**Background**

A firm rents small handling robots to packers and workshops, usually for a few weeks at a time. The grippers come back knocked, dusty and short of grease, and the firm's own depot has to turn them round quickly. It needs a pneumatic parallel gripper with two jaws for parts of about a kilogram.

**Goals**

- Carry 1.2 kg by friction alone (coefficient 0.2).
- Grip with 120 N at each jaw at 6 bar, whether closing on a part or opening inside one.
- Move each jaw 6.5 mm (nominal), both equally, so that the part is centred.
- Move the jaws at 150 mm/s.
- At rest, each jaw withstands 150 N along the gripper's length, or a moment of 6 N m.
- New seals fitted in 20 minutes with hand tools, with nothing to adjust.
- Cost to make: at most 80 euros.

**Constraints**

- 5,000 a year.
- Housing at most 65 x 35 mm without the air fittings, to enter the robots' wrist guards, which have a slot for the tubes; open jaws may reach beyond it. Height, jaws included, at most 115 mm. Mass at most 500 g.
- Filtered air at 2 to 8 bar from a 5/2 valve on the robot, through two 4 mm tubes with M5 fittings.
- Robot mounts: two M4 screws 25 mm apart with 7 mm centring sleeves (H8 seats), on the gripper's end or on either broad side.
- Two position switches for the 8 mm T-slot pattern: 5.3 mm mouth, 6.5 mm inside, 4.9 mm deep.
- The firm's finger sets: two M4 screws 15 mm apart with a 4 mm dowel (H8 hole) midway, fitted from either side of a jaw. They are cut for jaws that stand 17.4 mm apart when closed.
- Indoors, 5 to 60 °C, with cardboard dust.

**Design reasoning**

**What one jaw asks of the air**

The grip acts on the finger, well below the guide that carries the jaw, so I start with friction. The dowel hole sits 13.2 mm above the jaw's tip and the drive meets the jaw at about 36 mm, a lever of 23 mm. At 120 N that is 2.8 N m. On a guide 19.2 mm long, with pressure rising towards its ends, the two reactions lie 12.8 mm apart and come to about 215 N each. At a friction of 0.1 they cost 43 N, so 163 N must reach the jaw. With seal drag and the mechanism's losses I need nearly 200 N per jaw, or 400 N for the pair. At 6 bar that takes 667 mm² of piston.

The payload is then easy: two jaws at 120 N and 0.2 hold 48 N, against a weight of 11.8 N.

**Fitting 400 N into 35 mm**

A round piston of that area is 29 mm across. The guide has to hang from the body's broad walls, outside the bore, so that piston and plug can pass between. Those walls and the cover take 11.4 mm together, which makes over 40 mm. The largest round bore that fits is about 22 mm, and it gives 228 N, or 114 N per jaw before any friction. Two such pistons in line would do, but the second piston, its stroke and a sealed partition add some 20 mm to a gripper that already needs about 100.

So the piston is oblong, 18 x 43 mm with round ends: 704 mm², 423 N opening, and 393 N closing because the 8 mm rod takes its share. At 41 mm it would have the area for opening, but close with only 371 N, too little for the grip. A standard 30 x 2 O-ring, stretched by 2%, follows the round ends.

**Turning the force through a right angle**

A 45 degree wedge is compact, but at a friction of 0.1 it passes only 0.9/1.1, or 82%. Closing, 196 N less 6 N of seal drag becomes 155 N, short of the 163 N. A bell crank on a 6 mm pin loses about 4% at its pivot (0.1 x 1.41 x 3/10) and a little more at its tips. I take two bell cranks with equal 10 mm arms. They swing 19 degrees either side of square, so 6.5 mm of piston gives 6.5 mm of jaw. One rod drives both, which centres the part.

At 8 bar each tip carries 282 N. The arm sees about 70 MPa in bending, 3 mm behind the contact, where it is 3.8 x 5 mm. The line contact in the rod, 4.2 mm long at the ends of the stroke and on a 2.5 mm radius, reaches roughly 1,000 MPa, so levers, rod notches and jaw notches are all hardened. Pressed and sintered steel suits the lever: it is a flat outline 5 mm thick, the die also sizes the tips, and only the bore is ground.

**The guide and the jaws**

Cutting the guide into an aluminium body would save a piece, but dusty rented units would wear its lips. I make a separate steel head with two hardened, ground lips, and a groove in each side of the jaw's foot runs on them with 0.03 mm of play. A sideways moment of 6 N m puts 600 N on each lip, at contacts 10 mm apart. That is 16 MPa on the contact and about 44 MPa at the lip's root.

Open, the fingers span 65.2 mm. A housing round them would break the 65 mm limit, so each finger overhangs its foot and passes under the cover's end wall with 0.6 mm to spare. The feet meet in the middle, which ends the closing stroke and sets the 17.4 mm gap. A thin plate on each foot covers the cover's window from inside as the jaw opens.

The cost aim decides how these are made. Milled from bar, 10,000 jaws a year would each lose over 40% of the steel as chips. Investment casting leaves only the working faces to machine: jaws in stainless 420, head in 42CrMo4. The finger's faces are milled first and every later cut is taken from them.

**Body, piston and air**

The body is 6061-T6. It holds some 58 cm³ of metal, 0.16 kg in aluminium; in steel it would weigh 0.45 kg and break the mass limit. An extrusion brings both undercut switch slots for nothing. The chamber is milled 39 mm deep from below and left blind, so the mounting end needs no lid or seal. It is hard anodised and polished. Between chamber and slot 2.4 mm remains, and the broad walls are 6 mm.

The piston is milled from flat aluminium bar and hard anodised. Its seal sits near the crown and two 6 x 3 mm magnets below it, one facing each slot. The groove sweeps from 27.6 to 36.7 mm above the shoulder. Slanted 1.5 mm drillings from the M5 ports break into the chamber at about 26 and 38 mm, on either side of that sweep. At 150 mm/s the piston takes 106 cm³/s, which is 60 m/s in the drilling, well below the speed of sound.

The stainless rod is turned, hardened and ground. It pushes on the floor of a blind socket when opening, and a 3 mm coiled pin pulls it back, bearing with 25 MPa on the piston at 8 bar. A moulded acetal plug closes the chamber, guides the rod and stops the piston. Its land has 0.2 mm of play lengthwise, because acetal outgrows the aluminium by 0.15 mm at 60 °C. Land and seal groove are milled after moulding, so no parting line crosses a seal.

Bought parts are the O-rings, seal washer, magnets, pivot bushes and coiled pins. Two check valves are to come with the gripper, but aren't in the model yet. There is no cable inside; the switches bring their own leads and the two tubes' fittings screw into one narrow side.

**Pins instead of screws**

Two tongues on the body reach down beside the head. A coiled pin passes through both tongues and through each hollow pivot bush, so the pivots also hold the gripper together. The tongues' holes lie 0.04 mm nearer the shoulder and draw the head home. At 8 bar each pin carries 282 N, about 15 MPa on the tongues.

Assembly starts with the head in a nest, seat face up: jaw in, lever through the window, bush pressed in, then the other side. Plug, seals, rod and piston are joined as a group, which slides in from the front so that the rod's notches take both lever tips. The stroke is tried here, in the open. Then come the body, the two pins, and the nylon cap, which snaps on. For new seals a blade down each switch slot frees the cap, the pins are driven out, and the head draws plug and piston with it.

**Against the brief**

Two questions below, on lifting at low pressure and on regreasing, are the firm's to answer before release.

- Grip, at the dowel hole: I estimate 134 to 144 N opening, which meets 120 N, and 123 to 133 N closing, which is too close to call. Less seal drag, each jaw gets 190 N closing; with a chamber 41 mm long it would get 180 N, and grip with only 117 N at the ends of the stroke. The 3 N to spare there rest on a guessed friction of 0.1, so the closing grip is to be measured, and the opening grip too. If it falls short, the chamber must grow by 1 mm for each 3 N.
- Payload: met at 6 bar, with a factor of about 4.2 at 123 N. At 2 bar the factor is only about 1.3, and less for parts held below the dowel hole. A pressure switch ahead of the robot's 5/2 valve, still to be added, must therefore tell its controller not to lift below 4 bar, where the factor is about 2.7 (4.17 x 125/190). Lifting at 2 to 4 bar is thus missed: can the firm do without it?
- Stroke and centring: met, 6.5 mm nominal.
- Speed: to be tested.
- Jaw loads: met. The highest stress I find is about 170 MPa, at the inner end of the jaw's 1.6 mm plate, when 6 N m tilts the jaw along its travel (49 N/mm x 1.5 mm on each side). Doubled for the groove's 0.2 mm corner it is 340 MPa, against over 1,000 MPa for hardened 420.
- Housing 57.6 x 30.8 mm without the air fittings, height 102.5 mm: met. Mass about 0.42 kg without the two check valves: met, and it leaves 75 g for the pair.
- Mounts, ports, switches, finger holes and closed gap: met. The end threads have only about 4 mm unbroken before the cross holes cut in.
- Air from 2 to 8 bar: strength met at 8, where the body's broad wall, as a beam 43 mm long, sees 31 MPa and the 2.4 mm behind each slot about 60 MPa, against 240 MPa for 6061-T6; movement at 2 to be tested on every unit.
- 5 to 60 °C: plug clearance met at nominal size, but the chamber's coat and both pieces' tolerances must be kept within the 0.05 mm left lengthwise and the 0.04 mm left across; the cap's hold at 60 °C to be tested.
- Reseal in 20 minutes, and dust: to be tested. Nothing needs adjusting, as fixed faces set the stroke. There is no boot, so fine dust can get in.
- Cost: not costed, so the sum against 80 euros is due before release. The extrusion, castings, sintered levers and screwless joint serve it, and so does the volume of 5,000.

Some points stay open. The grip depends on grease: at a friction of 0.17 I expect only 96 to 110 N closing, which misses 120 N, and units do run short of grease. Either lips, grooves and pivots get a dry coating that holds friction near 0.1, or they are regreased during a hire: can the firm see to that? By itself the gripper would let go when the air fails, so it is to come with a piloted check valve for each tube, to be fitted close to the gripper. The valves hold the air in, and each has a hand vent, to free a caught finger and to empty the chamber before the pins are driven out. How long the grip then lasts is to be tested, as are the speed and the movement at 2 bar with these valves fitted, and the valves and the pressure switch add to the cost. An open, unloaded jaw has about 0.09 mm of backlash, 0.03 mm at each tip and at the pivot.

design.py (build123d, millimetres) builds the pieces and their assembly, and ends with product, the parts list, where each made piece names the folder of its shop programs. Its other words: bodies: what moves as one, the first standing still; joins: how the copies of a body hold; joints: a tree, each at 0 in the pose drawn; stops: copies that meet at the end of a range; loops: pins that close a linkage; order: each copy with the way it comes from, and how far; show: about six seconds of the product at work; stands: false if it is held, hung or bolted down; mounted: what a wall, door or bench holds; along: threaded on before the wire is fixed; part_of: the larger machine; carries: the load of its use; yearly: how many are made in a year; spec: the ratings, loads, sizes and flows of such a product; drives: what moves each axis; tools: tool points with their payload.

FILE: design.py
"""Pneumatic parallel gripper, size 20: an oblong piston works two bell cranks, and each slides one jaw."""

import math

from build123d import *


# Body. Its origin, and that of head and plug, is the middle of the shoulder where the cap meets it.
HEIGHT = 102.5
BODY_W, BODY_T, BODY_L = 57.6, 30, 50.5
BODY_R, EDGE = 0.5, 0.3
SHOULDER = HEIGHT - BODY_L
SLOT_MOUTH, SLOT_DEPTH, SLOT_R = 5.3, 4.9, 0.4  # T-slot 8 for proximity switches
SLOT_W, SLOT_LIP = 6.5, 0.8  # its undercut
MOUNT_PITCH, CROSS_DOWN = 25, 7.5  # the rear face has the same holes as the front
CROSS_Z = BODY_L - CROSS_DOWN
SEAT_D, SEAT_DEPTH, SEAT_R = 7, 1.6, 0.3
M4, M4_CORE, M4_SINK = 4, 3.3, 4.7
END_THREAD, END_DRILL, CROSS_THREAD = 8.5, 9.6, 11  # depths
M5, M5_CORE, M5_SINK = 5, 4.2, 5.7  # air ports to ISO 16030
PORT_Y, PORT_DOWN, PORT_PITCH = -9, 11.5, 10.5
PORT_Z = (BODY_L - PORT_DOWN, BODY_L - PORT_DOWN - PORT_PITCH)  # the upper port opens, the lower one closes
PORT_THREAD, PORT_DRILL = 7, 8.2  # the tap's lead of up to three pitches leaves 4.6 of full thread
DUCT_D, DUCT_START, DUCT_L = 1.5, 3.9, 10  # slanted drillings from the ports to the chamber
DUCT_TURN, DUCT_DIP = 10, (6, 19)  # degrees inward, and downward for each port
DRILL_ANGLE = 140

# Cylinder and levers
STROKE = 6.5  # of each jaw
BORE_L, BORE_W, BORE_DEPTH = 43, 18, 39  # oblong chamber; its anodised wall is polished to Ra 0.4
BORE_X = (BORE_L - BORE_W) / 2
BORE_LEAD = 0.4  # 30 degree lead-in for the seals
PIVOT_X, PIVOT_Z, ARM = 12.5, -6.2, 10
SWING = math.degrees(math.asin(STROKE / 2 / ARM))
PIN_D, PIN_L, PIN_PRESS = 6, 16, 0.01  # hollow pivot pins, bushes DIN 179 that are pressed into the head alone
COIL_D, COIL_BORE, COIL_GRIP = 3, 1.9, 0.05  # coiled spring pins ISO 8750 as fitted; they take holes of 3 to 3.1
LOCK_L, DRAW = 26, 0.04  # the holes of a coiled pin are offset, so that it draws the head onto the shoulder, or the rod into its socket
TONGUE_L, TONGUE_H, TONGUE_GAP, TONGUE_OUT = 35, 11, 19.4, 27.6
TONGUE_CORNER, LEAD = 2, 0.5
LEVER_T, HUB_R, NECK_W, NECK_R = 5, 4.8, 3.2, 1
NOTCH_W, NOTCH_R = 5, 0.5  # in rod and jaws
RUN = 0.03  # play of ground running fits
TIP_D, TIP_PAST, TIP_R = NOTCH_W - RUN, 1.2, 0.4  # the levers' tips are sized in a die after sintering, within 0.02

# Plug
SLIP, SNUG = 0.2, 0.1  # play of the plug in its seat, and where it is milled or guides the rod
LAND_L, LAND_W = BORE_L - SLIP, BORE_W - SNUG  # acetal outgrows the chamber's length by 0.15 at 60 C
PLUG_H, FLANGE_L, FLANGE_T, FLANGE_R = 8.5, 43, 3, 3.5
FLANGE_W = TONGUE_GAP - SLIP
GATE_ROOM = 0.7  # the flange's ends stand free of the seat, so that the gate's vestige of up to 0.5 clears it either way round
FLANGE_SEAT_L, FLANGE_SEAT_DEPTH = FLANGE_L + 2 * GATE_ROOM, FLANGE_T + SLIP
CORD, GLAND, GROOVE = 2, 1.65, 2.5  # 17% squeeze on the stretched piston seal and on the rod seal
PLUG_GLAND, PLUG_GROOVE_Z = 1.55, 4.5  # 21% squeeze on the stretched plug seal
ROD_BORE = 8
WASHER_D, WASHER_BORE, WASHER_T, WASHER_PRESS = 15, 8.4, 1.6, 0.08  # washer ISO 7092, pressed in over the rod seal
CORE_W, CORE_IN, CORE_RIB, CORE_DEPTH, CORE_R = 12, 8.7, 1.4, 6.5, 0.6  # pockets in the plug
MOAT_IN, MOAT_OUT, MOAT_DEPTH, MOAT_R = 5.3, 6.4, 2.5, 0.4  # a ring pocket evens the wall round the rod
DRAFT = 1

# Piston; its origin is the face that stops on the plug
PISTON_PLAY = 0.15  # the coats on piston and chamber take up 0.05 of it
BOSS_D, BOSS_H, DECK_H, DECK_RELIEF, ROOT_R = 15, 13.5, 4, 0.8, 0.5  # the air passes round the deck that holds the magnets
PLATE, PLATE_LEAD = 1.6, 0.6  # the lands beside the seal's groove
GROOVE_Z = BOSS_H + DECK_H + PLATE
PISTON_H = GROOVE_Z + GROOVE + PLATE
PISTON_Z = PLUG_H + STROKE + RUN  # it takes up the tips' play before it meets the plug
SOCKET_D, SOCKET_DEPTH, SOCKET_SINK = 7, 11, 9.8  # the rod's end seats on the socket's floor
MAGNET_D, MAGNET_T, MAGNET_EDGE, MAGNET_X = 6, 3, 0.15, 16.5  # one magnet faces each switch slot
POCKET_D, POCKET_DEPTH = 6.1, 3.4  # the magnets are bedded in epoxy

# Rod; its origin is the end between the levers
ROD_D, ROD_END, ROD_WEB = ROD_BORE - RUN, 2.5, 1.8
ROD_Z = PIVOT_Z + STROKE / 2 - NOTCH_W / 2 - ROD_END
SHANK_L = PISTON_Z - ROD_Z
ROD_L = SHANK_L + SOCKET_DEPTH
SPIGOT_D, SEAL_LEAD = SOCKET_D - RUN, 20  # the rod seal clears the spigot and its cross hole, and climbs a cone of so many degrees
SPIGOT_TIP = 2  # the spigot's end tapers over this length, and so clears the step that the reamer leaves above the socket's floor
CROSS_PIN_L, CROSS_PIN_Z, CROSS_SINK = 14, 6.5, 3.8  # its height counts from the piston's origin
ROD_HOLE_Z = SHANK_L + CROSS_PIN_Z

# Jaw; its origin is the middle of the tip's inner edge
GAP = 17.4  # between the closed jaws
FINGER_W, FINGER_T, FINGER_R = 17.4, 12, 0.7
FINGER_L = 25.4  # up to the step under the cap
HOLE_Z, HOLE_PITCH, DOWEL_D, DOWEL_SINK = 5.7, 7.5, 4, 4.4  # two M4 with a 4 H8 dowel hole between them
FOOT_IN, FOOT_OUT = -GAP / 2, 10.5  # the feet meet in the middle and end the closing stroke
SHIELD_Z, RAIL_Z, RAIL_H, FOOT_TOP = 28.1, 29.7, 3.3, 37.8
WEB_T, JAW_NOTCH_DEPTH, NOTCH_LEAD = 7, 3.6, 0.4
RAIL_R = 0.2  # the grinding wheel's corner
JAW_NOTCH_X = PIVOT_X - STROKE / 2 - GAP / 2

# Guide head
HEAD_L, HEAD_T, HEAD_NECK_L, SHELF_Z = 52.4, 22, 47, -7
LEDGE_L, LEDGE_W, LEDGE_Z = 54, 2, -7.5  # milled ledges centre the cap and take its barbs
LIP_Z = RAIL_Z + RUN / 2 - SHOULDER
LIP_H, LIP_GAP = RAIL_H - RUN, WEB_T + RUN
CHANNEL_W, CHANNEL_Z, CHANNEL_R, CAST_R = 15, -11.5, 3.5, 0.8
RECESS_L, RECESS_H, RECESS_R, HEAD_FIT = 37, 11.5, 3.5, 0.1  # seats for the tongues
WINDOW_L, WINDOW_W = 41, 5.3  # for the levers, which swing between its straight sides and stay short of its round ends
WELL_W, WELL_R = 9, 1.5  # for the rod; the seat face round it backs the seal's washer
WAY_DEPTH = 8.7  # the well is open to the front, and the rod slides in there onto the levers' tips

# Cap; its origin is the middle of its rim
CAP_W, CAP_T, CAP_H, CAP_R, CAP_GAP = 56.4, 30.8, 25.8, 0.5, 0.2
CAP_WALL, CAP_EDGE, CAP_DRAFT = 1.3, 0.4, 0.5
CAP_END = 1.1  # the end walls lie on the ledges while the polyamide is dry, and stand off as it swells
OPENING_IN, OPENING_W = 8.1, 13.2  # for the jaws
BARBS, BARB_PITCH, BARB_W, BARB_TIP, BARB_LAND, BARB_RAMP = 4, 2.8, 0.8, 26.15, 0.8, 2.6  # at each end
BARB_Z = LEDGE_Z + CAP_GAP  # the barbs catch deeper than the cap can grow and shift; a blade down each switch slot bends the end wall and frees them
EASED_X, SHUT_OFF = 27.2, 3  # the wall is eased from the opening up to the barbs, between sides that lean by so many degrees

UP = (Align.CENTER, Align.CENTER, Align.MIN)
SIDES = (1, -1)
PIVOTS = [(side * PIVOT_X, PIVOT_Z) for side in SIDES]
MAGNETS = [(side * MAGNET_X, 0) for side in SIDES]


def tan(degrees):
    return math.tan(math.radians(degrees))


def oblong(width):
    """An outline parallel to the chamber's wall."""
    with BuildSketch(mode=Mode.PRIVATE) as outline:
        SlotCenterToCenter(2 * BORE_X, width)
    return outline.sketch


def land(stock=0.0):
    """The outline on which the plug bears in the chamber."""
    with BuildSketch(mode=Mode.PRIVATE) as outline:
        SlotOverall(LAND_L + 2 * stock, LAND_W + 2 * stock)
    return outline.sketch


def level(part, z):
    """The edges that lie flat at height z."""
    return part.edges().filter_by(lambda e: abs(e.bounding_box().min.Z - z) < 1e-4 and abs(e.bounding_box().max.Z - z) < 1e-4)


def stepped_hole(mouth, steps):
    """The room of a hole that goes in against the normal of the plane mouth; steps are (diameter, depth)."""
    with BuildPart(mode=Mode.PRIVATE) as room:
        with BuildSketch(Plane.XZ):
            Polygon((0, 0), *[(d / 2, -depth) for d, depth in steps], *([(0, -steps[-1][1])] if steps[-1][0] else []), align=None)
        revolve(axis=Axis.Z)
    return mouth.location * room.part


def sunk(sink, d, depth=0):
    """The steps of a 90 degree countersink."""
    return [(sink, depth), (d, depth + (sink - d) / 2)]


def drilled(d, depth):
    """The steps of a blind hole's end, with the drill's point."""
    return [(d, depth), (0, depth + d / 2 / tan(DRILL_ANGLE / 2))]


def duct(port):
    """Where the slanted drilling of a port crosses the port's axis, and the way it goes."""
    turn, dip = math.radians(DUCT_TURN), math.radians(DUCT_DIP[port])
    way = Vector(-math.cos(turn) * math.cos(dip), math.sin(turn) * math.cos(dip), -math.sin(dip))
    return Vector(BODY_W / 2 - DUCT_START, PORT_Y, PORT_Z[port]), way


def body_corners():
    """The extrusion's corners with their radii, anticlockwise."""
    x, lip = BODY_W / 2, BODY_W / 2 - SLOT_LIP
    quarter = [(x - SLOT_DEPTH, SLOT_W / 2, SLOT_R), (lip - (SLOT_W - SLOT_MOUTH) / 2, SLOT_W / 2, SLOT_R),
               (lip, SLOT_MOUTH / 2, SLOT_R), (x, SLOT_MOUTH / 2, SLOT_R), (x, BODY_T / 2, BODY_R)]
    half = quarter + [(-u, v, r) for u, v, r in reversed(quarter)]
    return half + [(-u, -v, r) for u, v, r in half]


def body_section():
    with BuildSketch(mode=Mode.PRIVATE) as section:
        Polygon(*[(x, y) for x, y, _ in body_corners()], align=None)
        fillet(section.vertices().group_by(lambda v: round(abs(v.Y), 3))[-1], BODY_R)
        fillet(section.vertices().filter_by_position(Axis.Y, -SLOT_W, SLOT_W), SLOT_R)
    return section.sketch


def make_body():
    with BuildPart() as body:
        extrude(body_section(), BODY_L, dir=(0, 0, 1))
        chamfer(level(body, BODY_L), EDGE)

        # Two tongues carry the guide head on the lock pins
        for start in (TONGUE_GAP / 2, -TONGUE_OUT / 2):
            with BuildSketch(Plane.XZ.offset(start)) as tongue:
                Rectangle(TONGUE_L, TONGUE_H, align=(Align.CENTER, Align.MAX))
                chamfer(tongue.vertices().group_by(Axis.Y)[0], TONGUE_CORNER)
            extrude(amount=(TONGUE_OUT - TONGUE_GAP) / 2)
        with BuildSketch(Plane.YZ):
            with Locations((0, -TONGUE_H)):
                Trapezoid(TONGUE_GAP + 2 * LEAD, LEAD, 45, align=(Align.CENTER, Align.MIN))
        extrude(amount=TONGUE_L / 2, both=True, mode=Mode.SUBTRACT)
        for side in SIDES:
            for x, z in PIVOTS:
                mouth = Plane((x, side * TONGUE_OUT / 2, z + DRAW), z_dir=(0, side, 0))
                add(stepped_hole(mouth, [*sunk(COIL_D + 2 * EDGE, COIL_D), (COIL_D, TONGUE_OUT / 2)]), mode=Mode.SUBTRACT)

        # Chamber, with a seat for the plug's flange
        extrude(oblong(BORE_W), BORE_DEPTH, mode=Mode.SUBTRACT)
        with BuildSketch():
            RectangleRounded(FLANGE_SEAT_L, TONGUE_GAP, FLANGE_R)
        extrude(amount=FLANGE_SEAT_DEPTH, mode=Mode.SUBTRACT)
        extrude(Pos(Z=FLANGE_SEAT_DEPTH) * oblong(BORE_W + 2 * BORE_LEAD), BORE_LEAD / tan(30), taper=30, mode=Mode.SUBTRACT)

        # Mounting holes in the end and through the broad faces
        seat = [*sunk(SEAT_D + 2 * EDGE, SEAT_D), (SEAT_D, SEAT_DEPTH), *sunk(SEAT_D + 2 * (EDGE - SEAT_DEPTH), M4, SEAT_DEPTH)]
        for x in (MOUNT_PITCH / 2, -MOUNT_PITCH / 2):
            for side in SIDES:
                mouth = Plane((x, side * BODY_T / 2, CROSS_Z), z_dir=(0, side, 0))
                add(stepped_hole(mouth, [*seat, (M4, CROSS_THREAD), (M4_CORE, CROSS_THREAD)]), mode=Mode.SUBTRACT)
            with Locations((x, 0, CROSS_Z)):
                Cylinder(M4_CORE / 2, BODY_T, rotation=(90, 0, 0), mode=Mode.SUBTRACT)
            mouth = Plane((x, 0, BODY_L), z_dir=(0, 0, 1))
            add(stepped_hole(mouth, [*seat, (M4, END_THREAD), (M4_CORE, END_THREAD), *drilled(M4_CORE, END_DRILL)]), mode=Mode.SUBTRACT)
        seats = body.edges().filter_by(GeomType.CIRCLE).filter_by(lambda e: e.is_closed and abs(e.radius - SEAT_D / 2) < 1e-4)
        fillet(seats.filter_by(lambda e: min(BODY_T / 2 - abs(e.arc_center.Y), BODY_L - e.arc_center.Z) > SEAT_DEPTH / 2), SEAT_R)

        # Air ports
        for port, z in enumerate(PORT_Z):
            mouth = Plane((BODY_W / 2, PORT_Y, z), z_dir=(1, 0, 0))
            steps = [*sunk(M5_SINK, M5), (M5, PORT_THREAD), (M5_CORE, PORT_THREAD), *drilled(M5_CORE, PORT_DRILL)]
            add(stepped_hole(mouth, steps), mode=Mode.SUBTRACT)
            start, way = duct(port)
            add(stepped_hole(Plane(start, z_dir=-way), [(DUCT_D, 0), *drilled(DUCT_D, DUCT_L)]), mode=Mode.SUBTRACT)
    return body.part


def channel_section(stock=0.0):
    """The way for the jaws' feet, between and behind the two lips."""
    with BuildSketch(Plane.YZ, mode=Mode.PRIVATE) as channel:
        with Locations((0, LIP_Z + LIP_H)):
            Rectangle(CHANNEL_W, CHANNEL_Z - LIP_Z - LIP_H, align=(Align.CENTER, Align.MIN))
        fillet(channel.vertices().group_by(Axis.Y)[0], CAST_R)
        fillet(channel.vertices().group_by(Axis.Y)[-1], CHANNEL_R)
        if stock:
            with Locations((0, LIP_Z + LIP_H)):
                Trapezoid(CHANNEL_W - 2 * CAST_R, stock, 45, align=(Align.CENTER, Align.MIN), mode=Mode.SUBTRACT)
        tip, bevel = LIP_GAP / 2 - stock, LEAD + 2 * stock
        low, high = LIP_Z - stock, LIP_Z + LIP_H + stock
        right = [(tip + bevel, low), (tip, low + bevel), (tip, high - bevel), (tip + bevel, high)]
        Polygon(*right, *[(-y, z) for y, z in reversed(right)], align=None)
    return channel.sketch


def head_blank(stock=0.0):
    """The guide head without its holes; the casting has stock on the faces that are machined."""
    with BuildPart(mode=Mode.PRIVATE) as head:
        with BuildSketch(Plane.XZ) as front:
            step = (LEDGE_L - HEAD_L) / 2
            right = [(HEAD_L / 2, LIP_Z - stock), (HEAD_L / 2, -RECESS_H - step), (LEDGE_L / 2 + stock, stock - RECESS_H),
                     (LEDGE_L / 2 + stock, SHELF_Z), (HEAD_NECK_L / 2, SHELF_Z), (HEAD_NECK_L / 2, stock)]
            Polygon(*right, *[(-x, z) for x, z in reversed(right)], align=None)
            fillet(front.vertices().group_by(Axis.Y)[-2].filter_by_position(Axis.X, -HEAD_NECK_L / 2, HEAD_NECK_L / 2), CAST_R)
            chamfer(front.vertices().group_by(Axis.Y)[0], LEAD + stock)
        extrude(amount=HEAD_T / 2, both=True)
        chamfer(head.edges().filter_by(Axis.X).group_by(Axis.Z)[0], LEAD + stock)
        extrude(channel_section(stock), HEAD_L, both=True, mode=Mode.SUBTRACT)
        with BuildSketch(Plane.XY.offset(LIP_Z + LIP_H / 2)):
            with PolarLocations(HEAD_L / 2, 2):
                Trapezoid(LIP_GAP + 2 * CAST_R, CAST_R + stock, 45, rotation=90, align=(Align.CENTER, Align.MIN))
        extrude(amount=LIP_H, both=True, mode=Mode.SUBTRACT)

        # Seats for the body's tongues
        for side in SIDES:
            with BuildSketch(Plane.XZ.offset(side * ((TONGUE_GAP - HEAD_FIT) / 2 + stock))):
                RectangleRounded(RECESS_L - 2 * stock, 2 * (RECESS_H - stock), RECESS_R)
            extrude(amount=side * HEAD_T, mode=Mode.SUBTRACT)

        # The window for the levers, the well for the rod, and the rod's way in
        with BuildSketch(Plane.XY.offset(stock)):
            SlotOverall(WINDOW_L - 2 * stock, WINDOW_W - 2 * stock)
            RectangleRounded(WELL_W, WELL_W, WELL_R)
        extrude(amount=CHANNEL_Z - CHANNEL_R - stock, mode=Mode.SUBTRACT)
        with BuildSketch(Plane.XZ):
            RectangleRounded(WELL_W, 2 * WAY_DEPTH, CAST_R)
        extrude(amount=HEAD_T, mode=Mode.SUBTRACT)
    return head.part


def make_guide_head():
    with BuildPart() as head:
        add(head_blank())
        with Locations(*[(side * LEDGE_L / 2, 0, LEDGE_Z) for side in SIDES]):
            Box(2 * LEDGE_W, HEAD_T, -LEDGE_Z, align=UP, mode=Mode.SUBTRACT)
        with BuildSketch():
            SlotOverall(WINDOW_L + 2 * LEAD, WINDOW_W + 2 * LEAD)
        extrude(amount=-LEAD, taper=45, mode=Mode.SUBTRACT)
        for side in SIDES:
            for x, z in PIVOTS:
                mouth = Plane((x, side * (TONGUE_GAP - HEAD_FIT) / 2, z), z_dir=(0, side, 0))
                hole = PIN_D - PIN_PRESS
                add(stepped_hole(mouth, [*sunk(PIN_D + 2 * EDGE, hole), (hole, TONGUE_GAP / 2)]), mode=Mode.SUBTRACT)
    return head.part


def finger_stock(stock):
    """The finger's four faces carry the user's fingers, and are cast oversize to be milled."""
    with BuildPart(mode=Mode.PRIVATE) as pad:
        with BuildSketch(Plane.XY.offset(EDGE)):
            with Locations((FINGER_W / 2, 0)):
                RectangleRounded(FINGER_W + 2 * stock, FINGER_T + 2 * stock, FINGER_R + stock)
        extrude(amount=FINGER_L - 2 * EDGE)
        chamfer(pad.faces().filter_by(Plane.XY).edges(), LEAD + stock)
    return pad.part


def jaw_blank(stock=0.0):
    """The jaw without its holes; the casting has stock on the faces that are machined."""
    with BuildPart(mode=Mode.PRIVATE) as jaw:
        # The finger overhangs the foot, so that it can pass under the cap's end wall
        with BuildSketch(Plane.XZ) as side_view:
            Polygon((0, 0), (FINGER_W, 0), (FINGER_W, FINGER_L), (FOOT_OUT, FINGER_L), (FOOT_OUT, FOOT_TOP),
                    (-FINGER_W, FOOT_TOP), (-FINGER_W, SHIELD_Z), (0, SHIELD_Z), align=None)
            fillet(side_view.vertices(), FINGER_R + 0.1)
        extrude(amount=FINGER_T / 2, both=True)
        fillet(jaw.faces().filter_by(Axis.Y).edges(), FINGER_R)

        if stock:
            add(finger_stock(stock))

        # The foot ends in a flat stop face
        split(bisect_by=Plane.YZ.offset(FOOT_IN - stock))

        # A groove in each side runs on a lip of the head
        with BuildSketch(Plane.YZ):
            with Locations(*[(side * (WEB_T / 2 + stock + FINGER_T / 2), RAIL_Z + RAIL_H / 2) for side in SIDES]):
                RectangleRounded(FINGER_T, RAIL_H - 2 * stock, RAIL_R + stock)
        extrude(amount=FINGER_W, both=True, mode=Mode.SUBTRACT)

        # The notch for the lever's tip
        with BuildSketch(Plane.XZ):
            with Locations((JAW_NOTCH_X, FOOT_TOP)):
                RectangleRounded(NOTCH_W - 2 * stock, 2 * (JAW_NOTCH_DEPTH - stock), NOTCH_R)
                Trapezoid(NOTCH_W + 2 * NOTCH_LEAD, NOTCH_LEAD + stock, 45, rotation=180, align=(Align.CENTER, Align.MIN))
        extrude(amount=FINGER_T, both=True, mode=Mode.SUBTRACT)
    return jaw.part


def make_jaw():
    with BuildPart() as jaw:
        add(jaw_blank())
        for k, (d, sink) in enumerate([(M4, M4_SINK), (DOWEL_D, DOWEL_SINK), (M4, M4_SINK)]):
            far_end = [(size, FINGER_W - depth) for size, depth in reversed(sunk(sink, d))]
            mouth = Plane((FINGER_W, 0, HOLE_Z + k * HOLE_PITCH), z_dir=(1, 0, 0))
            add(stepped_hole(mouth, sunk(sink, d) + far_end), mode=Mode.SUBTRACT)
    return jaw.part


def lever_outline():
    """A bell crank with equal arms along x and y, each ending in a barrel-shaped tip."""
    neck = (ARM - math.sqrt(TIP_D**2 - NECK_W**2) / 2, NECK_W / 2)
    touch = -math.atan2(neck[1], neck[0]) - math.acos(HUB_R / math.hypot(*neck))
    flank = (HUB_R * math.cos(touch), HUB_R * math.sin(touch))
    end = (ARM + TIP_PAST, math.sqrt(TIP_D**2 / 4 - TIP_PAST**2))
    with BuildSketch(mode=Mode.PRIVATE) as outline:
        with BuildLine():
            Line(flank, (neck[0], -neck[1]))
            RadiusArc((neck[0], -neck[1]), (end[0], -end[1]), -TIP_D / 2)
            Line((end[0], -end[1]), end)
            RadiusArc(end, neck, -TIP_D / 2)
            mirror(about=Plane(origin=(0, 0, 0), z_dir=(1, -1, 0)))
            RadiusArc(neck, neck[::-1], neck[0] - neck[1])
            RadiusArc(flank[::-1], flank, -HUB_R)
        make_face()
        for reach, radius in ((neck[0], NECK_R), (end[0], TIP_R)):
            fillet(outline.vertices().filter_by(lambda v: abs(max(v.X, v.Y) - reach) < 1e-4), radius)
    return outline.sketch


def lever_blank(stock=0.0):
    """The lever as pressed; the bore has stock for grinding."""
    with BuildPart(mode=Mode.PRIVATE) as lever:
        extrude(lever_outline(), LEVER_T / 2, both=True)
        bore = PIN_D + RUN - 2 * stock
        for side in SIDES:
            mouth = Plane((0, 0, side * LEVER_T / 2), z_dir=(0, 0, side))
            add(stepped_hole(mouth, [*sunk(PIN_D + 2 * EDGE, bore), (bore, LEVER_T / 2)]), mode=Mode.SUBTRACT)
    return lever.part


def make_lever():
    with BuildPart() as lever:
        add(lever_blank())
    return lever.part


def make_rod():
    shank, spigot, notch_top = ROD_D / 2, SPIGOT_D / 2, ROD_END + NOTCH_W
    with BuildPart() as rod:
        # A shallow neck chamfers the notches' edges
        with BuildSketch(Plane.XZ):
            Polygon((0, 0), (shank - LEAD, 0), (shank, LEAD),
                    (shank, ROD_END - EDGE), (shank - EDGE, ROD_END), (shank - EDGE, notch_top), (shank, notch_top + EDGE),
                    (shank, SHANK_L), (spigot, SHANK_L + (shank - spigot) / tan(SEAL_LEAD)),
                    (spigot, ROD_L - SPIGOT_TIP), (spigot - LEAD, ROD_L), (0, ROD_L), align=None)
        revolve(axis=Axis.Z)
        with BuildSketch(Plane.XZ):
            with Locations(*[(side * (ROD_WEB + ROD_D) / 2, ROD_END + NOTCH_W / 2) for side in SIDES]):
                RectangleRounded(ROD_D, NOTCH_W, NOTCH_R)
        extrude(amount=ROD_D, both=True, mode=Mode.SUBTRACT)
        add(cross_hole(SPIGOT_D, ROD_HOLE_Z - DRAW), mode=Mode.SUBTRACT)
    return rod.part


def cross_hole(across, z):
    """The cross pin's hole through a round piece, sunk on the side where the pin goes in."""
    return stepped_hole(Plane((0, -across / 2, z), z_dir=(0, -1, 0)), [*sunk(CROSS_SINK, COIL_D), (COIL_D, across + 1)])


def make_piston():
    width = BORE_W - PISTON_PLAY
    with BuildPart() as piston:
        Cylinder(BOSS_D / 2, BOSS_H, align=UP)
        extrude(Pos(Z=BOSS_H) * oblong(width - 2 * DECK_RELIEF), DECK_H)
        for z in (GROOVE_Z - PLATE, PISTON_H - PLATE):
            extrude(Pos(Z=z) * oblong(width), PLATE)
        extrude(Pos(Z=GROOVE_Z) * oblong(BORE_W - 2 * GLAND), GROOVE)
        for step in piston.faces().filter_by(Plane.XY).filter_by_position(Axis.Z, BOSS_H - ROOT_R, BOSS_H + DECK_H + ROOT_R):
            fillet(step.inner_wires()[0].edges(), ROOT_R)
        chamfer(level(piston, PISTON_H), PLATE_LEAD)

        # The rod's socket is blind, so no air passes through the piston
        add(stepped_hole(Plane.YX, [*sunk(SOCKET_SINK, SOCKET_D), (SOCKET_D, SOCKET_DEPTH)]), mode=Mode.SUBTRACT)
        add(cross_hole(BOSS_D, CROSS_PIN_Z), mode=Mode.SUBTRACT)
        for x, y in MAGNETS:
            mouth = Plane((x, y, BOSS_H), z_dir=(0, 0, -1))
            add(stepped_hole(mouth, [*sunk(POCKET_D + 2 * EDGE, POCKET_D), (POCKET_D, POCKET_DEPTH)]), mode=Mode.SUBTRACT)
    return piston.part


def plug_cores():
    """The washer's seat, the rod seal's gland, the rod's bore and four pockets."""
    with BuildPart(mode=Mode.PRIVATE) as cores:
        seat, gland, bore = WASHER_D - WASHER_PRESS, ROD_BORE + 2 * GLAND, ROD_BORE + SNUG
        add(stepped_hole(Plane.YX, [*sunk(seat + 2 * EDGE, seat), (seat, WASHER_T), *sunk(gland + 2 * EDGE, gland, WASHER_T), (gland, WASHER_T + GROOVE),
                                    *sunk(bore + 2 * EDGE, bore, WASHER_T + GROOVE), (bore, PLUG_H)]))
        sections = []
        for z in (0, CORE_DEPTH):
            lean = z * tan(DRAFT)
            with BuildSketch(Plane.XY.offset(z), mode=Mode.PRIVATE) as pocket:
                SlotCenterToCenter(2 * BORE_X, CORE_W - 2 * lean)
                Circle(CORE_IN + lean, mode=Mode.SUBTRACT)
                with Locations((0, CORE_RIB / 2 + lean)):
                    Rectangle(BORE_L, CORE_W, align=Align.MIN, mode=Mode.INTERSECT)
                fillet(pocket.vertices().filter_by(lambda v: abs(v.X - BORE_X) > 1e-4), CORE_R)
            sections.append(pocket.sketch)
        one = loft(sections, ruled=True, mode=Mode.PRIVATE)
        pair = [one, mirror(one, Plane.XZ, mode=Mode.PRIVATE)]
        add(pair)
        mirror(pair, Plane.YZ)
    return cores.part


def plug_blank(stock=0.0):
    """The plug without its cores. The moulding has stock on the land and in the seal's groove, where the mould's slides leave their lines."""
    with BuildPart(mode=Mode.PRIVATE) as plug:
        with BuildSketch():
            RectangleRounded(FLANGE_L, FLANGE_W, FLANGE_R)
        extrude(amount=FLANGE_T)
        extrude(oblong(BORE_W - 2 * PLUG_GLAND + 2 * stock), PLUG_H)
        extrude(Pos(Z=FLANGE_T) * land(stock), PLUG_GROOVE_Z + stock - FLANGE_T)
        extrude(Pos(Z=PLUG_H) * land(stock), PLUG_GROOVE_Z + GROOVE - stock - PLUG_H)
        chamfer(level(plug, PLUG_H), LEAD + stock)
        with BuildSketch(Plane.XZ) as moat:
            with Locations(((MOAT_IN + MOAT_OUT) / 2, PLUG_H)):
                Trapezoid(MOAT_OUT - MOAT_IN, MOAT_DEPTH, 90 - DRAFT, rotation=180, align=(Align.CENTER, Align.MIN))
            fillet(moat.vertices().group_by(Axis.Y)[0], MOAT_R)
        revolve(axis=Axis.Z, mode=Mode.SUBTRACT)
    return plug.part


def make_plug():
    with BuildPart() as plug:
        add(plug_blank())
        add(plug_cores(), mode=Mode.SUBTRACT)
    return plug.part


def cap_outside():
    with BuildPart(mode=Mode.PRIVATE) as outside:
        with BuildSketch():
            RectangleRounded(CAP_W, CAP_T, CAP_R + CAP_H * tan(CAP_DRAFT))
        extrude(amount=-CAP_H, taper=CAP_DRAFT)
        fillet(level(outside, -CAP_H), CAP_EDGE)
    return outside.part


def cap_room():
    """The inside, less the barbs that snap over the ledges of the guide head."""
    wall = CAP_W / 2 - CAP_END
    with BuildPart(mode=Mode.PRIVATE) as room:
        with BuildSketch():
            RectangleRounded(CAP_W - 2 * CAP_END, CAP_T - 2 * CAP_WALL, CAP_R + CAP_H * tan(CAP_DRAFT))
        extrude(amount=CAP_WALL - CAP_H, taper=CAP_DRAFT)
        fillet(level(room, CAP_WALL - CAP_H), CAP_EDGE)
        with BuildSketch(*[Plane.XZ.offset((k - (BARBS - 1) / 2) * BARB_PITCH) for k in range(BARBS)]):
            Polygon((wall, BARB_Z), (wall, BARB_Z + BARB_LAND + BARB_RAMP), (BARB_TIP, BARB_Z + BARB_LAND), (BARB_TIP, BARB_Z), align=None)
            mirror(about=Plane.YZ)
        extrude(amount=BARB_W / 2, both=True, mode=Mode.SUBTRACT)
    return room.part


def cap_openings():
    """The jaws' openings, each with the way up to its barbs."""
    root, end = (CAP_W / 2 - CAP_END + z * tan(CAP_DRAFT) for z in (BARB_Z, CAP_WALL + CAP_EDGE - CAP_H))
    row, rise = (BARBS - 1) * BARB_PITCH + BARB_W, CAP_H + BARB_Z
    with BuildPart(mode=Mode.PRIVATE) as openings:
        with BuildSketch(Plane.XZ):
            Polygon((FINGER_W, -CAP_H), (EASED_X, -CAP_H), (root, BARB_Z), (BARB_TIP - BARB_RAMP, BARB_Z), align=None)
        extrude(amount=OPENING_W / 2, both=True)
        with BuildSketch(Plane.YZ):
            with Locations((0, -CAP_H)):
                Trapezoid(row + 2 * rise * tan(SHUT_OFF), rise, 90 - SHUT_OFF, align=(Align.CENTER, Align.MIN))
        extrude(amount=CAP_W / 2, mode=Mode.INTERSECT)
        with Locations(((OPENING_IN + end) / 2, 0, -CAP_H)):
            Box(end - OPENING_IN, OPENING_W, CAP_WALL + CAP_EDGE, align=UP)
        mirror(about=Plane.YZ)
    return openings.part


def make_cap():
    with BuildPart() as cap:
        add(cap_outside())
        add(cap_room(), mode=Mode.SUBTRACT)
        add(cap_openings(), mode=Mode.SUBTRACT)
    return cap.part


def oblong_seal(gland):
    """An O-ring as it lies between its groove and the chamber's wall."""
    with BuildPart(mode=Mode.PRIVATE) as seal:
        with BuildSketch(Plane.YZ):
            with Locations(((BORE_W - gland) / 2, 0)):
                Circle(CORD / 2)
        sweep(path=oblong(BORE_W - gland).wire())
    return seal.part


def make_piston_seal():
    return oblong_seal(GLAND)


def make_plug_seal():
    return oblong_seal(PLUG_GLAND)


def make_rod_seal():
    with BuildPart() as seal:
        Torus((ROD_BORE + CORD) / 2, CORD / 2)
    return seal.part


def make_seal_washer():
    with BuildPart() as washer:
        Cylinder(WASHER_D / 2, WASHER_T, align=UP)
        Hole(WASHER_BORE / 2)
    return washer.part


def make_magnet():
    with BuildPart() as magnet:
        Cylinder(MAGNET_D / 2, MAGNET_T, align=UP)
        chamfer(magnet.edges().filter_by(GeomType.CIRCLE), MAGNET_EDGE)
    return magnet.part


def make_pivot_pin():
    with BuildPart() as pin:
        Cylinder(PIN_D / 2, PIN_L, align=UP)
        Hole(COIL_D / 2)
        chamfer(pin.edges().filter_by(GeomType.CIRCLE), LEAD)
    return pin.part


def coiled_pin(length):
    # Its turns of strip are drawn as one wall
    with BuildPart(mode=Mode.PRIVATE) as pin:
        Cylinder((COIL_D + COIL_GRIP) / 2, length, align=UP)
        chamfer(pin.edges().filter_by(GeomType.CIRCLE), EDGE)
        Hole(COIL_BORE / 2)
    return pin.part


def make_lock_pin():
    return coiled_pin(LOCK_L)


def make_cross_pin():
    return coiled_pin(CROSS_PIN_L)


# Heights above the jaw tips, with the jaws closed
PISTON_AT = SHOULDER + PISTON_Z
PIVOT_AT = SHOULDER + PIVOT_Z
REACH = ARM * math.cos(math.radians(SWING))

if __name__ == "__main__":
    jaw, lever, pivot_pin, lock_pin, magnet = make_jaw(), make_lever(), make_pivot_pin(), make_lock_pin(), make_magnet()
    assembly = Compound(children=[
        Location((0, 0, SHOULDER)) * make_body(),  # Body-1
        Location((0, 0, SHOULDER - CAP_GAP)) * make_cap(),  # Cap-1
        Location((0, 0, SHOULDER)) * make_guide_head(),  # Guide head-1
        Location((GAP / 2, 0, 0)) * jaw,  # Jaw-1
        Location((-GAP / 2, 0, 0), (0, 0, 180)) * jaw,  # Jaw-2
        Location((PIVOT_X, 0, PIVOT_AT), (90, 0, 180 - SWING)) * lever,  # Lever-1
        Location((-PIVOT_X, 0, PIVOT_AT), (90, 0, SWING - 90)) * lever,  # Lever-2
        *[Location((x, PIN_L / 2, PIVOT_AT), (90, 0, 0)) * pivot_pin for x, _ in PIVOTS],  # Pivot pin
        *[Location((x, LOCK_L / 2, PIVOT_AT + DRAW / 2), (90, 0, 0)) * lock_pin for x, _ in PIVOTS],  # Lock pin
        Location((0, 0, SHOULDER)) * make_plug(),  # Plug-1
        Location((0, 0, SHOULDER + PLUG_GROOVE_Z + GROOVE / 2)) * make_plug_seal(),  # Plug seal-1
        Location((0, 0, SHOULDER + WASHER_T + GROOVE / 2)) * make_rod_seal(),  # Rod seal-1
        Location((0, 0, SHOULDER)) * make_seal_washer(),  # Seal washer-1
        Location((0, 0, PISTON_AT)) * make_piston(),  # Piston-1
        Location((0, 0, PISTON_AT + GROOVE_Z + GROOVE / 2)) * make_piston_seal(),  # Piston seal-1
        *[Location((x, y, PISTON_AT + BOSS_H + POCKET_DEPTH - MAGNET_T)) * magnet for x, y in MAGNETS],  # Magnet
        Location((0, 0, SHOULDER + ROD_Z)) * make_rod(),  # Rod-1
        Location((0, CROSS_PIN_L / 2, PISTON_AT + CROSS_PIN_Z - DRAW / 2), (90, 0, 0)) * make_cross_pin(),  # Cross pin-1
    ])

RATED_BAR, MOST_BAR = 6, 8
AREA = 2 * BORE_X * BORE_W + math.pi * BORE_W**2 / 4
THRUST, MOST_THRUST = round(AREA * RATED_BAR / 10), round(AREA * MOST_BAR / 10)
GRIP, JAW_PULL, JAW_MOMENT = 120, 150, 6000
HANDS = (("right", 1, 1), ("left", -1, 2))
MOUTHS = [[BODY_W / 2 - 1, PORT_Y, SHOULDER + z] for z in PORT_Z]

product = {
    "name": "Pneumatic parallel gripper, size 20",
    "yearly": 5000,
    "pieces": {
        "Body": {"folder": "body", "material": "aluminium 6061-T6", "finish": "anodised aluminium"},
        "Cap": {"folder": "cap", "material": "PA6", "finish": "#1c5f9e plastic"},
        "Guide head": {"folder": "guide_head", "material": "alloy steel 42CrMo4", "finish": "blackened steel"},
        "Jaw": {"folder": "jaw", "material": "stainless steel 420", "finish": "dark grey steel"},
        "Lever": {"folder": "lever", "material": "sintered steel", "finish": "steel"},
        "Rod": {"folder": "rod", "material": "stainless steel 420", "finish": "stainless steel"},
        "Piston": {"folder": "piston", "material": "aluminium 6061-T6", "finish": "anodised aluminium"},
        "Plug": {"folder": "plug", "material": "acetal (POM)", "finish": "white plastic"},
        "Pivot pin": {"bought": "hardened and ground bush DIN 179 A 3 x 6 x 16", "material": "bearing steel 100Cr6", "finish": "steel", "grams": 2.6},
        "Lock pin": {"bought": f"coiled spring pin ISO 8750 {COIL_D} x {LOCK_L}", "material": "spring steel", "finish": "blackened steel", "grams": 0.9},
        "Cross pin": {"bought": f"coiled spring pin ISO 8750 {COIL_D} x {CROSS_PIN_L}", "material": "stainless spring steel 301", "finish": "stainless steel", "grams": 0.5},
        # Both large rings are sold round, and are drawn as they lie in their oblong grooves, unsqueezed
        "Piston seal": {"bought": "O-ring 30 x 2, NBR 70", "material": "rubber NBR", "finish": "black rubber", "grams": 0.4},
        "Plug seal": {"bought": "O-ring 30 x 2, NBR 70", "material": "rubber NBR", "finish": "black rubber", "grams": 0.4},
        "Rod seal": {"bought": "ORING 8x2", "material": "rubber NBR"},
        "Seal washer": {"bought": "washer ISO 7092 8.4 x 15 x 1.6, A2", "material": "stainless steel 304", "finish": "stainless steel", "grams": 1.5},
        "Magnet": {"bought": f"MAGNET {MAGNET_D}x{MAGNET_T}"},  # plated neodymium, magnetised along its axis; the switches take either pole
    },
    "bodies": {
        "housing": ["Body-1"],
        "piston": ["Piston-1", "Piston seal-1", "Rod-1", "Cross pin-1", "Magnet-1", "Magnet-2"],
        **{f"{hand} lever": [f"Lever-{n}"] for hand, _, n in HANDS},
        **{f"{hand} jaw": [f"Jaw-{n}"] for hand, _, n in HANDS},
    },
    # The lock pins pass through the tongues and the hollow pivot pins; they spring by the few hundredths that the holes' places differ.
    # The head shuts in the plug and its washer. For new seals, the lock pins are driven out and the head draws plug and piston with it.
    "joins": [
        *[[f"Pivot pin-{n}", "Guide head-1", "press"] for _, _, n in HANDS],
        *[[f"Lock pin-{n}", other, "press"] for _, _, n in HANDS for other in ("Body-1", f"Pivot pin-{n}")],
        ["Cross pin-1", "Rod-1", "press"],
        ["Cross pin-1", "Piston-1", "press"],
        ["Seal washer-1", "Plug-1", "press"],
        ["Magnet-1", "Piston-1", "glue"],
        ["Magnet-2", "Piston-1", "glue"],
        ["Cap-1", "Guide head-1", "snap"],
    ],
    "joints": [
        {"name": "piston", "type": "slide", "on": "housing", "moves": "piston", "at": [0, 0, PISTON_AT], "axis": [0, 0, -1], "range": [0, STROKE]},
        *[{"name": f"{hand} lever", "type": "hinge", "on": "housing", "moves": f"{hand} lever", "at": [side * PIVOT_X, 0, PIVOT_AT],
           "axis": [0, -side, 0], "range": [0, 2 * SWING]} for hand, side, _ in HANDS],
        *[{"name": f"{hand} jaw", "type": "slide", "on": "housing", "moves": f"{hand} jaw", "at": [side * (GAP / 2 + JAW_NOTCH_X), 0, RAIL_Z + RAIL_H / 2],
           "axis": [side, 0, 0], "range": [0, STROKE]} for hand, side, _ in HANDS],
    ],
    "loops": [
        *[{"between": ["piston", f"{hand} lever"], "type": "slot", "at": [side * (PIVOT_X - REACH), 0, PIVOT_AT + STROKE / 2],
           "axis": [0, 1, 0], "along": [1, 0, 0]} for hand, side, _ in HANDS],
        *[{"between": [f"{hand} jaw", f"{hand} lever"], "type": "slot", "at": [side * (PIVOT_X - STROKE / 2), 0, PIVOT_AT - REACH],
           "axis": [0, 1, 0], "along": [0, 0, 1]} for hand, side, _ in HANDS],
    ],
    # The joints leave out the play at the levers' tips: the piston really runs 0.03 further at each end
    "stops": [
        {"joint": "piston", "at": 0, "between": ["Jaw-1", "Jaw-2"]},
        {"joint": "piston", "at": STROKE, "between": ["Piston-1", "Plug-1"]},
    ],
    # Supply: filtered air at 2 to 8 bar from an outside 5/2 valve, about 4.5 cm3 a stroke; the upper port opens and the lower one closes.
    # The gripper has no board or wire: the piston's magnets work 24 V switches that the user slides into the T-slots.
    # Rated and peak are the opening thrust at 6 and 8 bar before friction; closing, the rod's area takes 7% off
    "drives": [{"joint": "piston", "by": ["Body-1", "Piston-1"], "rated": THRUST, "peak": MOST_THRUST, "speed": 150}],
    "tools": [{"on": "Jaw-1", "at": [GAP / 2, 0, HOLE_Z + HOLE_PITCH], "payload_kg": 1.2}],
    # Grease at assembly: lithium soap NLGI 2 with MoS2 on the lips, the jaws' grooves, the notches and the pivots (friction 0.1),
    # and a pneumatic seal grease NLGI 1 that suits NBR on the chamber's wall, the rod and all three rings.
    "order": [
        # The head lies in a nest, seat face up. One hand sets each lever in its jaw's notch and holds its inner tip, in the well, while the other pins it
        {"put": ["Guide head-1"]},
        *[step for _, side, n in HANDS for step in (
            {"put": [f"Jaw-{n}"], "from": [side, 0, 0], "travel": 30},
            {"put": [f"Lever-{n}"], "from": [0, 0, 1], "travel": 20},
            {"put": [f"Pivot pin-{n}"], "from": [0, -1, 0], "travel": 22},
        )],
        {"group": "drive group", "steps": [
            {"put": ["Plug-1"]},
            {"put": ["Plug seal-1"], "from": [0, 0, 1], "travel": 6},  # stretched over the land
            {"put": ["Rod seal-1"], "from": [0, 0, -1], "travel": 6},
            {"put": ["Seal washer-1"], "from": [0, 0, -1], "travel": 6},
            {"put": ["Rod-1"], "from": [0, 0, -1], "travel": 28},  # spigot first: the notches never reach the seal
            {"group": "piston group", "steps": [
                {"put": ["Piston-1"]},
                {"put": ["Magnet-1", "Magnet-2"], "from": [0, 0, -1], "travel": 18},
                {"put": ["Piston seal-1"], "from": [0, 0, 1], "travel": 8},  # stretched over the crown
            ]},
            {"put": ["@piston group"], "from": [0, 0, 1], "travel": 14},
            {"put": ["Cross pin-1"], "from": [0, -1, 0], "travel": 18},
        ]},
        # With the jaws shut, the plug slides over the seat face and the rod's notches onto both tips, up to the well's rear wall; the stroke is tried here
        {"put": ["@drive group"], "from": [0, -1, 0], "travel": 24},
        {"put": ["Body-1"], "from": [0, 0, 1], "travel": 55},
        {"put": ["Lock pin-1", "Lock pin-2"], "from": [0, -1, 0], "travel": 30},
        {"put": ["Cap-1"], "from": [0, 0, -1], "travel": 55},
    ],
    "show": [
        {"move": {"piston": STROKE}, "seconds": 1.2},
        {"move": {"piston": 0}, "seconds": 1.2},
        {"move": {"piston": STROKE}, "seconds": 0.8},
        {"move": {"piston": 0}, "seconds": 0.8},
        {"move": {"piston": STROKE}, "seconds": 1},
        {"move": {"piston": 0}, "seconds": 1},
    ],
    "carries": [{"on": ["Jaw-1"], "newtons": JAW_PULL}],
    "stands": False,  # it is bolted to a wrist by the body's end or broad face; the screws and centring sleeves belong to the host
    "mounted": ["Body-1"],
    "part_of": "handling robot",
    "spec": {
        "size": [BODY_W, CAP_T, HEIGHT],
        "grams": 425,
        "mates": [["Body-1", "M5"], ["Body-1", "M4"], ["Jaw-1", "M4"], ["Jaw-2", "M4"]],
        # Each jaw gets half of the piston's thrust; greased, seals, levers and guide leave it 134 to 144 N opening and 123 to 133 N closing
        "work": [{"drive": "piston", "by": "fluid", "out": f"{hand} jaw", "travel": STROKE, "newtons": GRIP, "rated": THRUST / 2} for hand, _, _ in HANDS],
        "loads": [
            {"in": "Body-1", "bar": MOST_BAR},
            {"on": "Jaw-1", "newtons": GRIP * MOST_BAR / RATED_BAR, "way": [1, 0, 0], "at": [GAP / 2, 0, HOLE_Z]},
            {"on": "Jaw-2", "newtons": round(JAW_MOMENT / (RAIL_Z + RAIL_H / 2 - HOLE_Z)), "way": [0, 1, 0], "at": [-(GAP + FINGER_W) / 2, -FINGER_T / 2, HOLE_Z]},
        ],
        "flows": [
            {"of": "air", "bar": MOST_BAR, "in": MOUTHS[0], "out": [-BORE_X, 0, SHOULDER + BORE_DEPTH - 0.5], "bore": 1},
            {"of": "air", "bar": MOST_BAR, "in": MOUTHS[1], "out": [-BORE_X, 0, PISTON_AT - STROKE / 2], "bore": 1},
        ],
    },
}
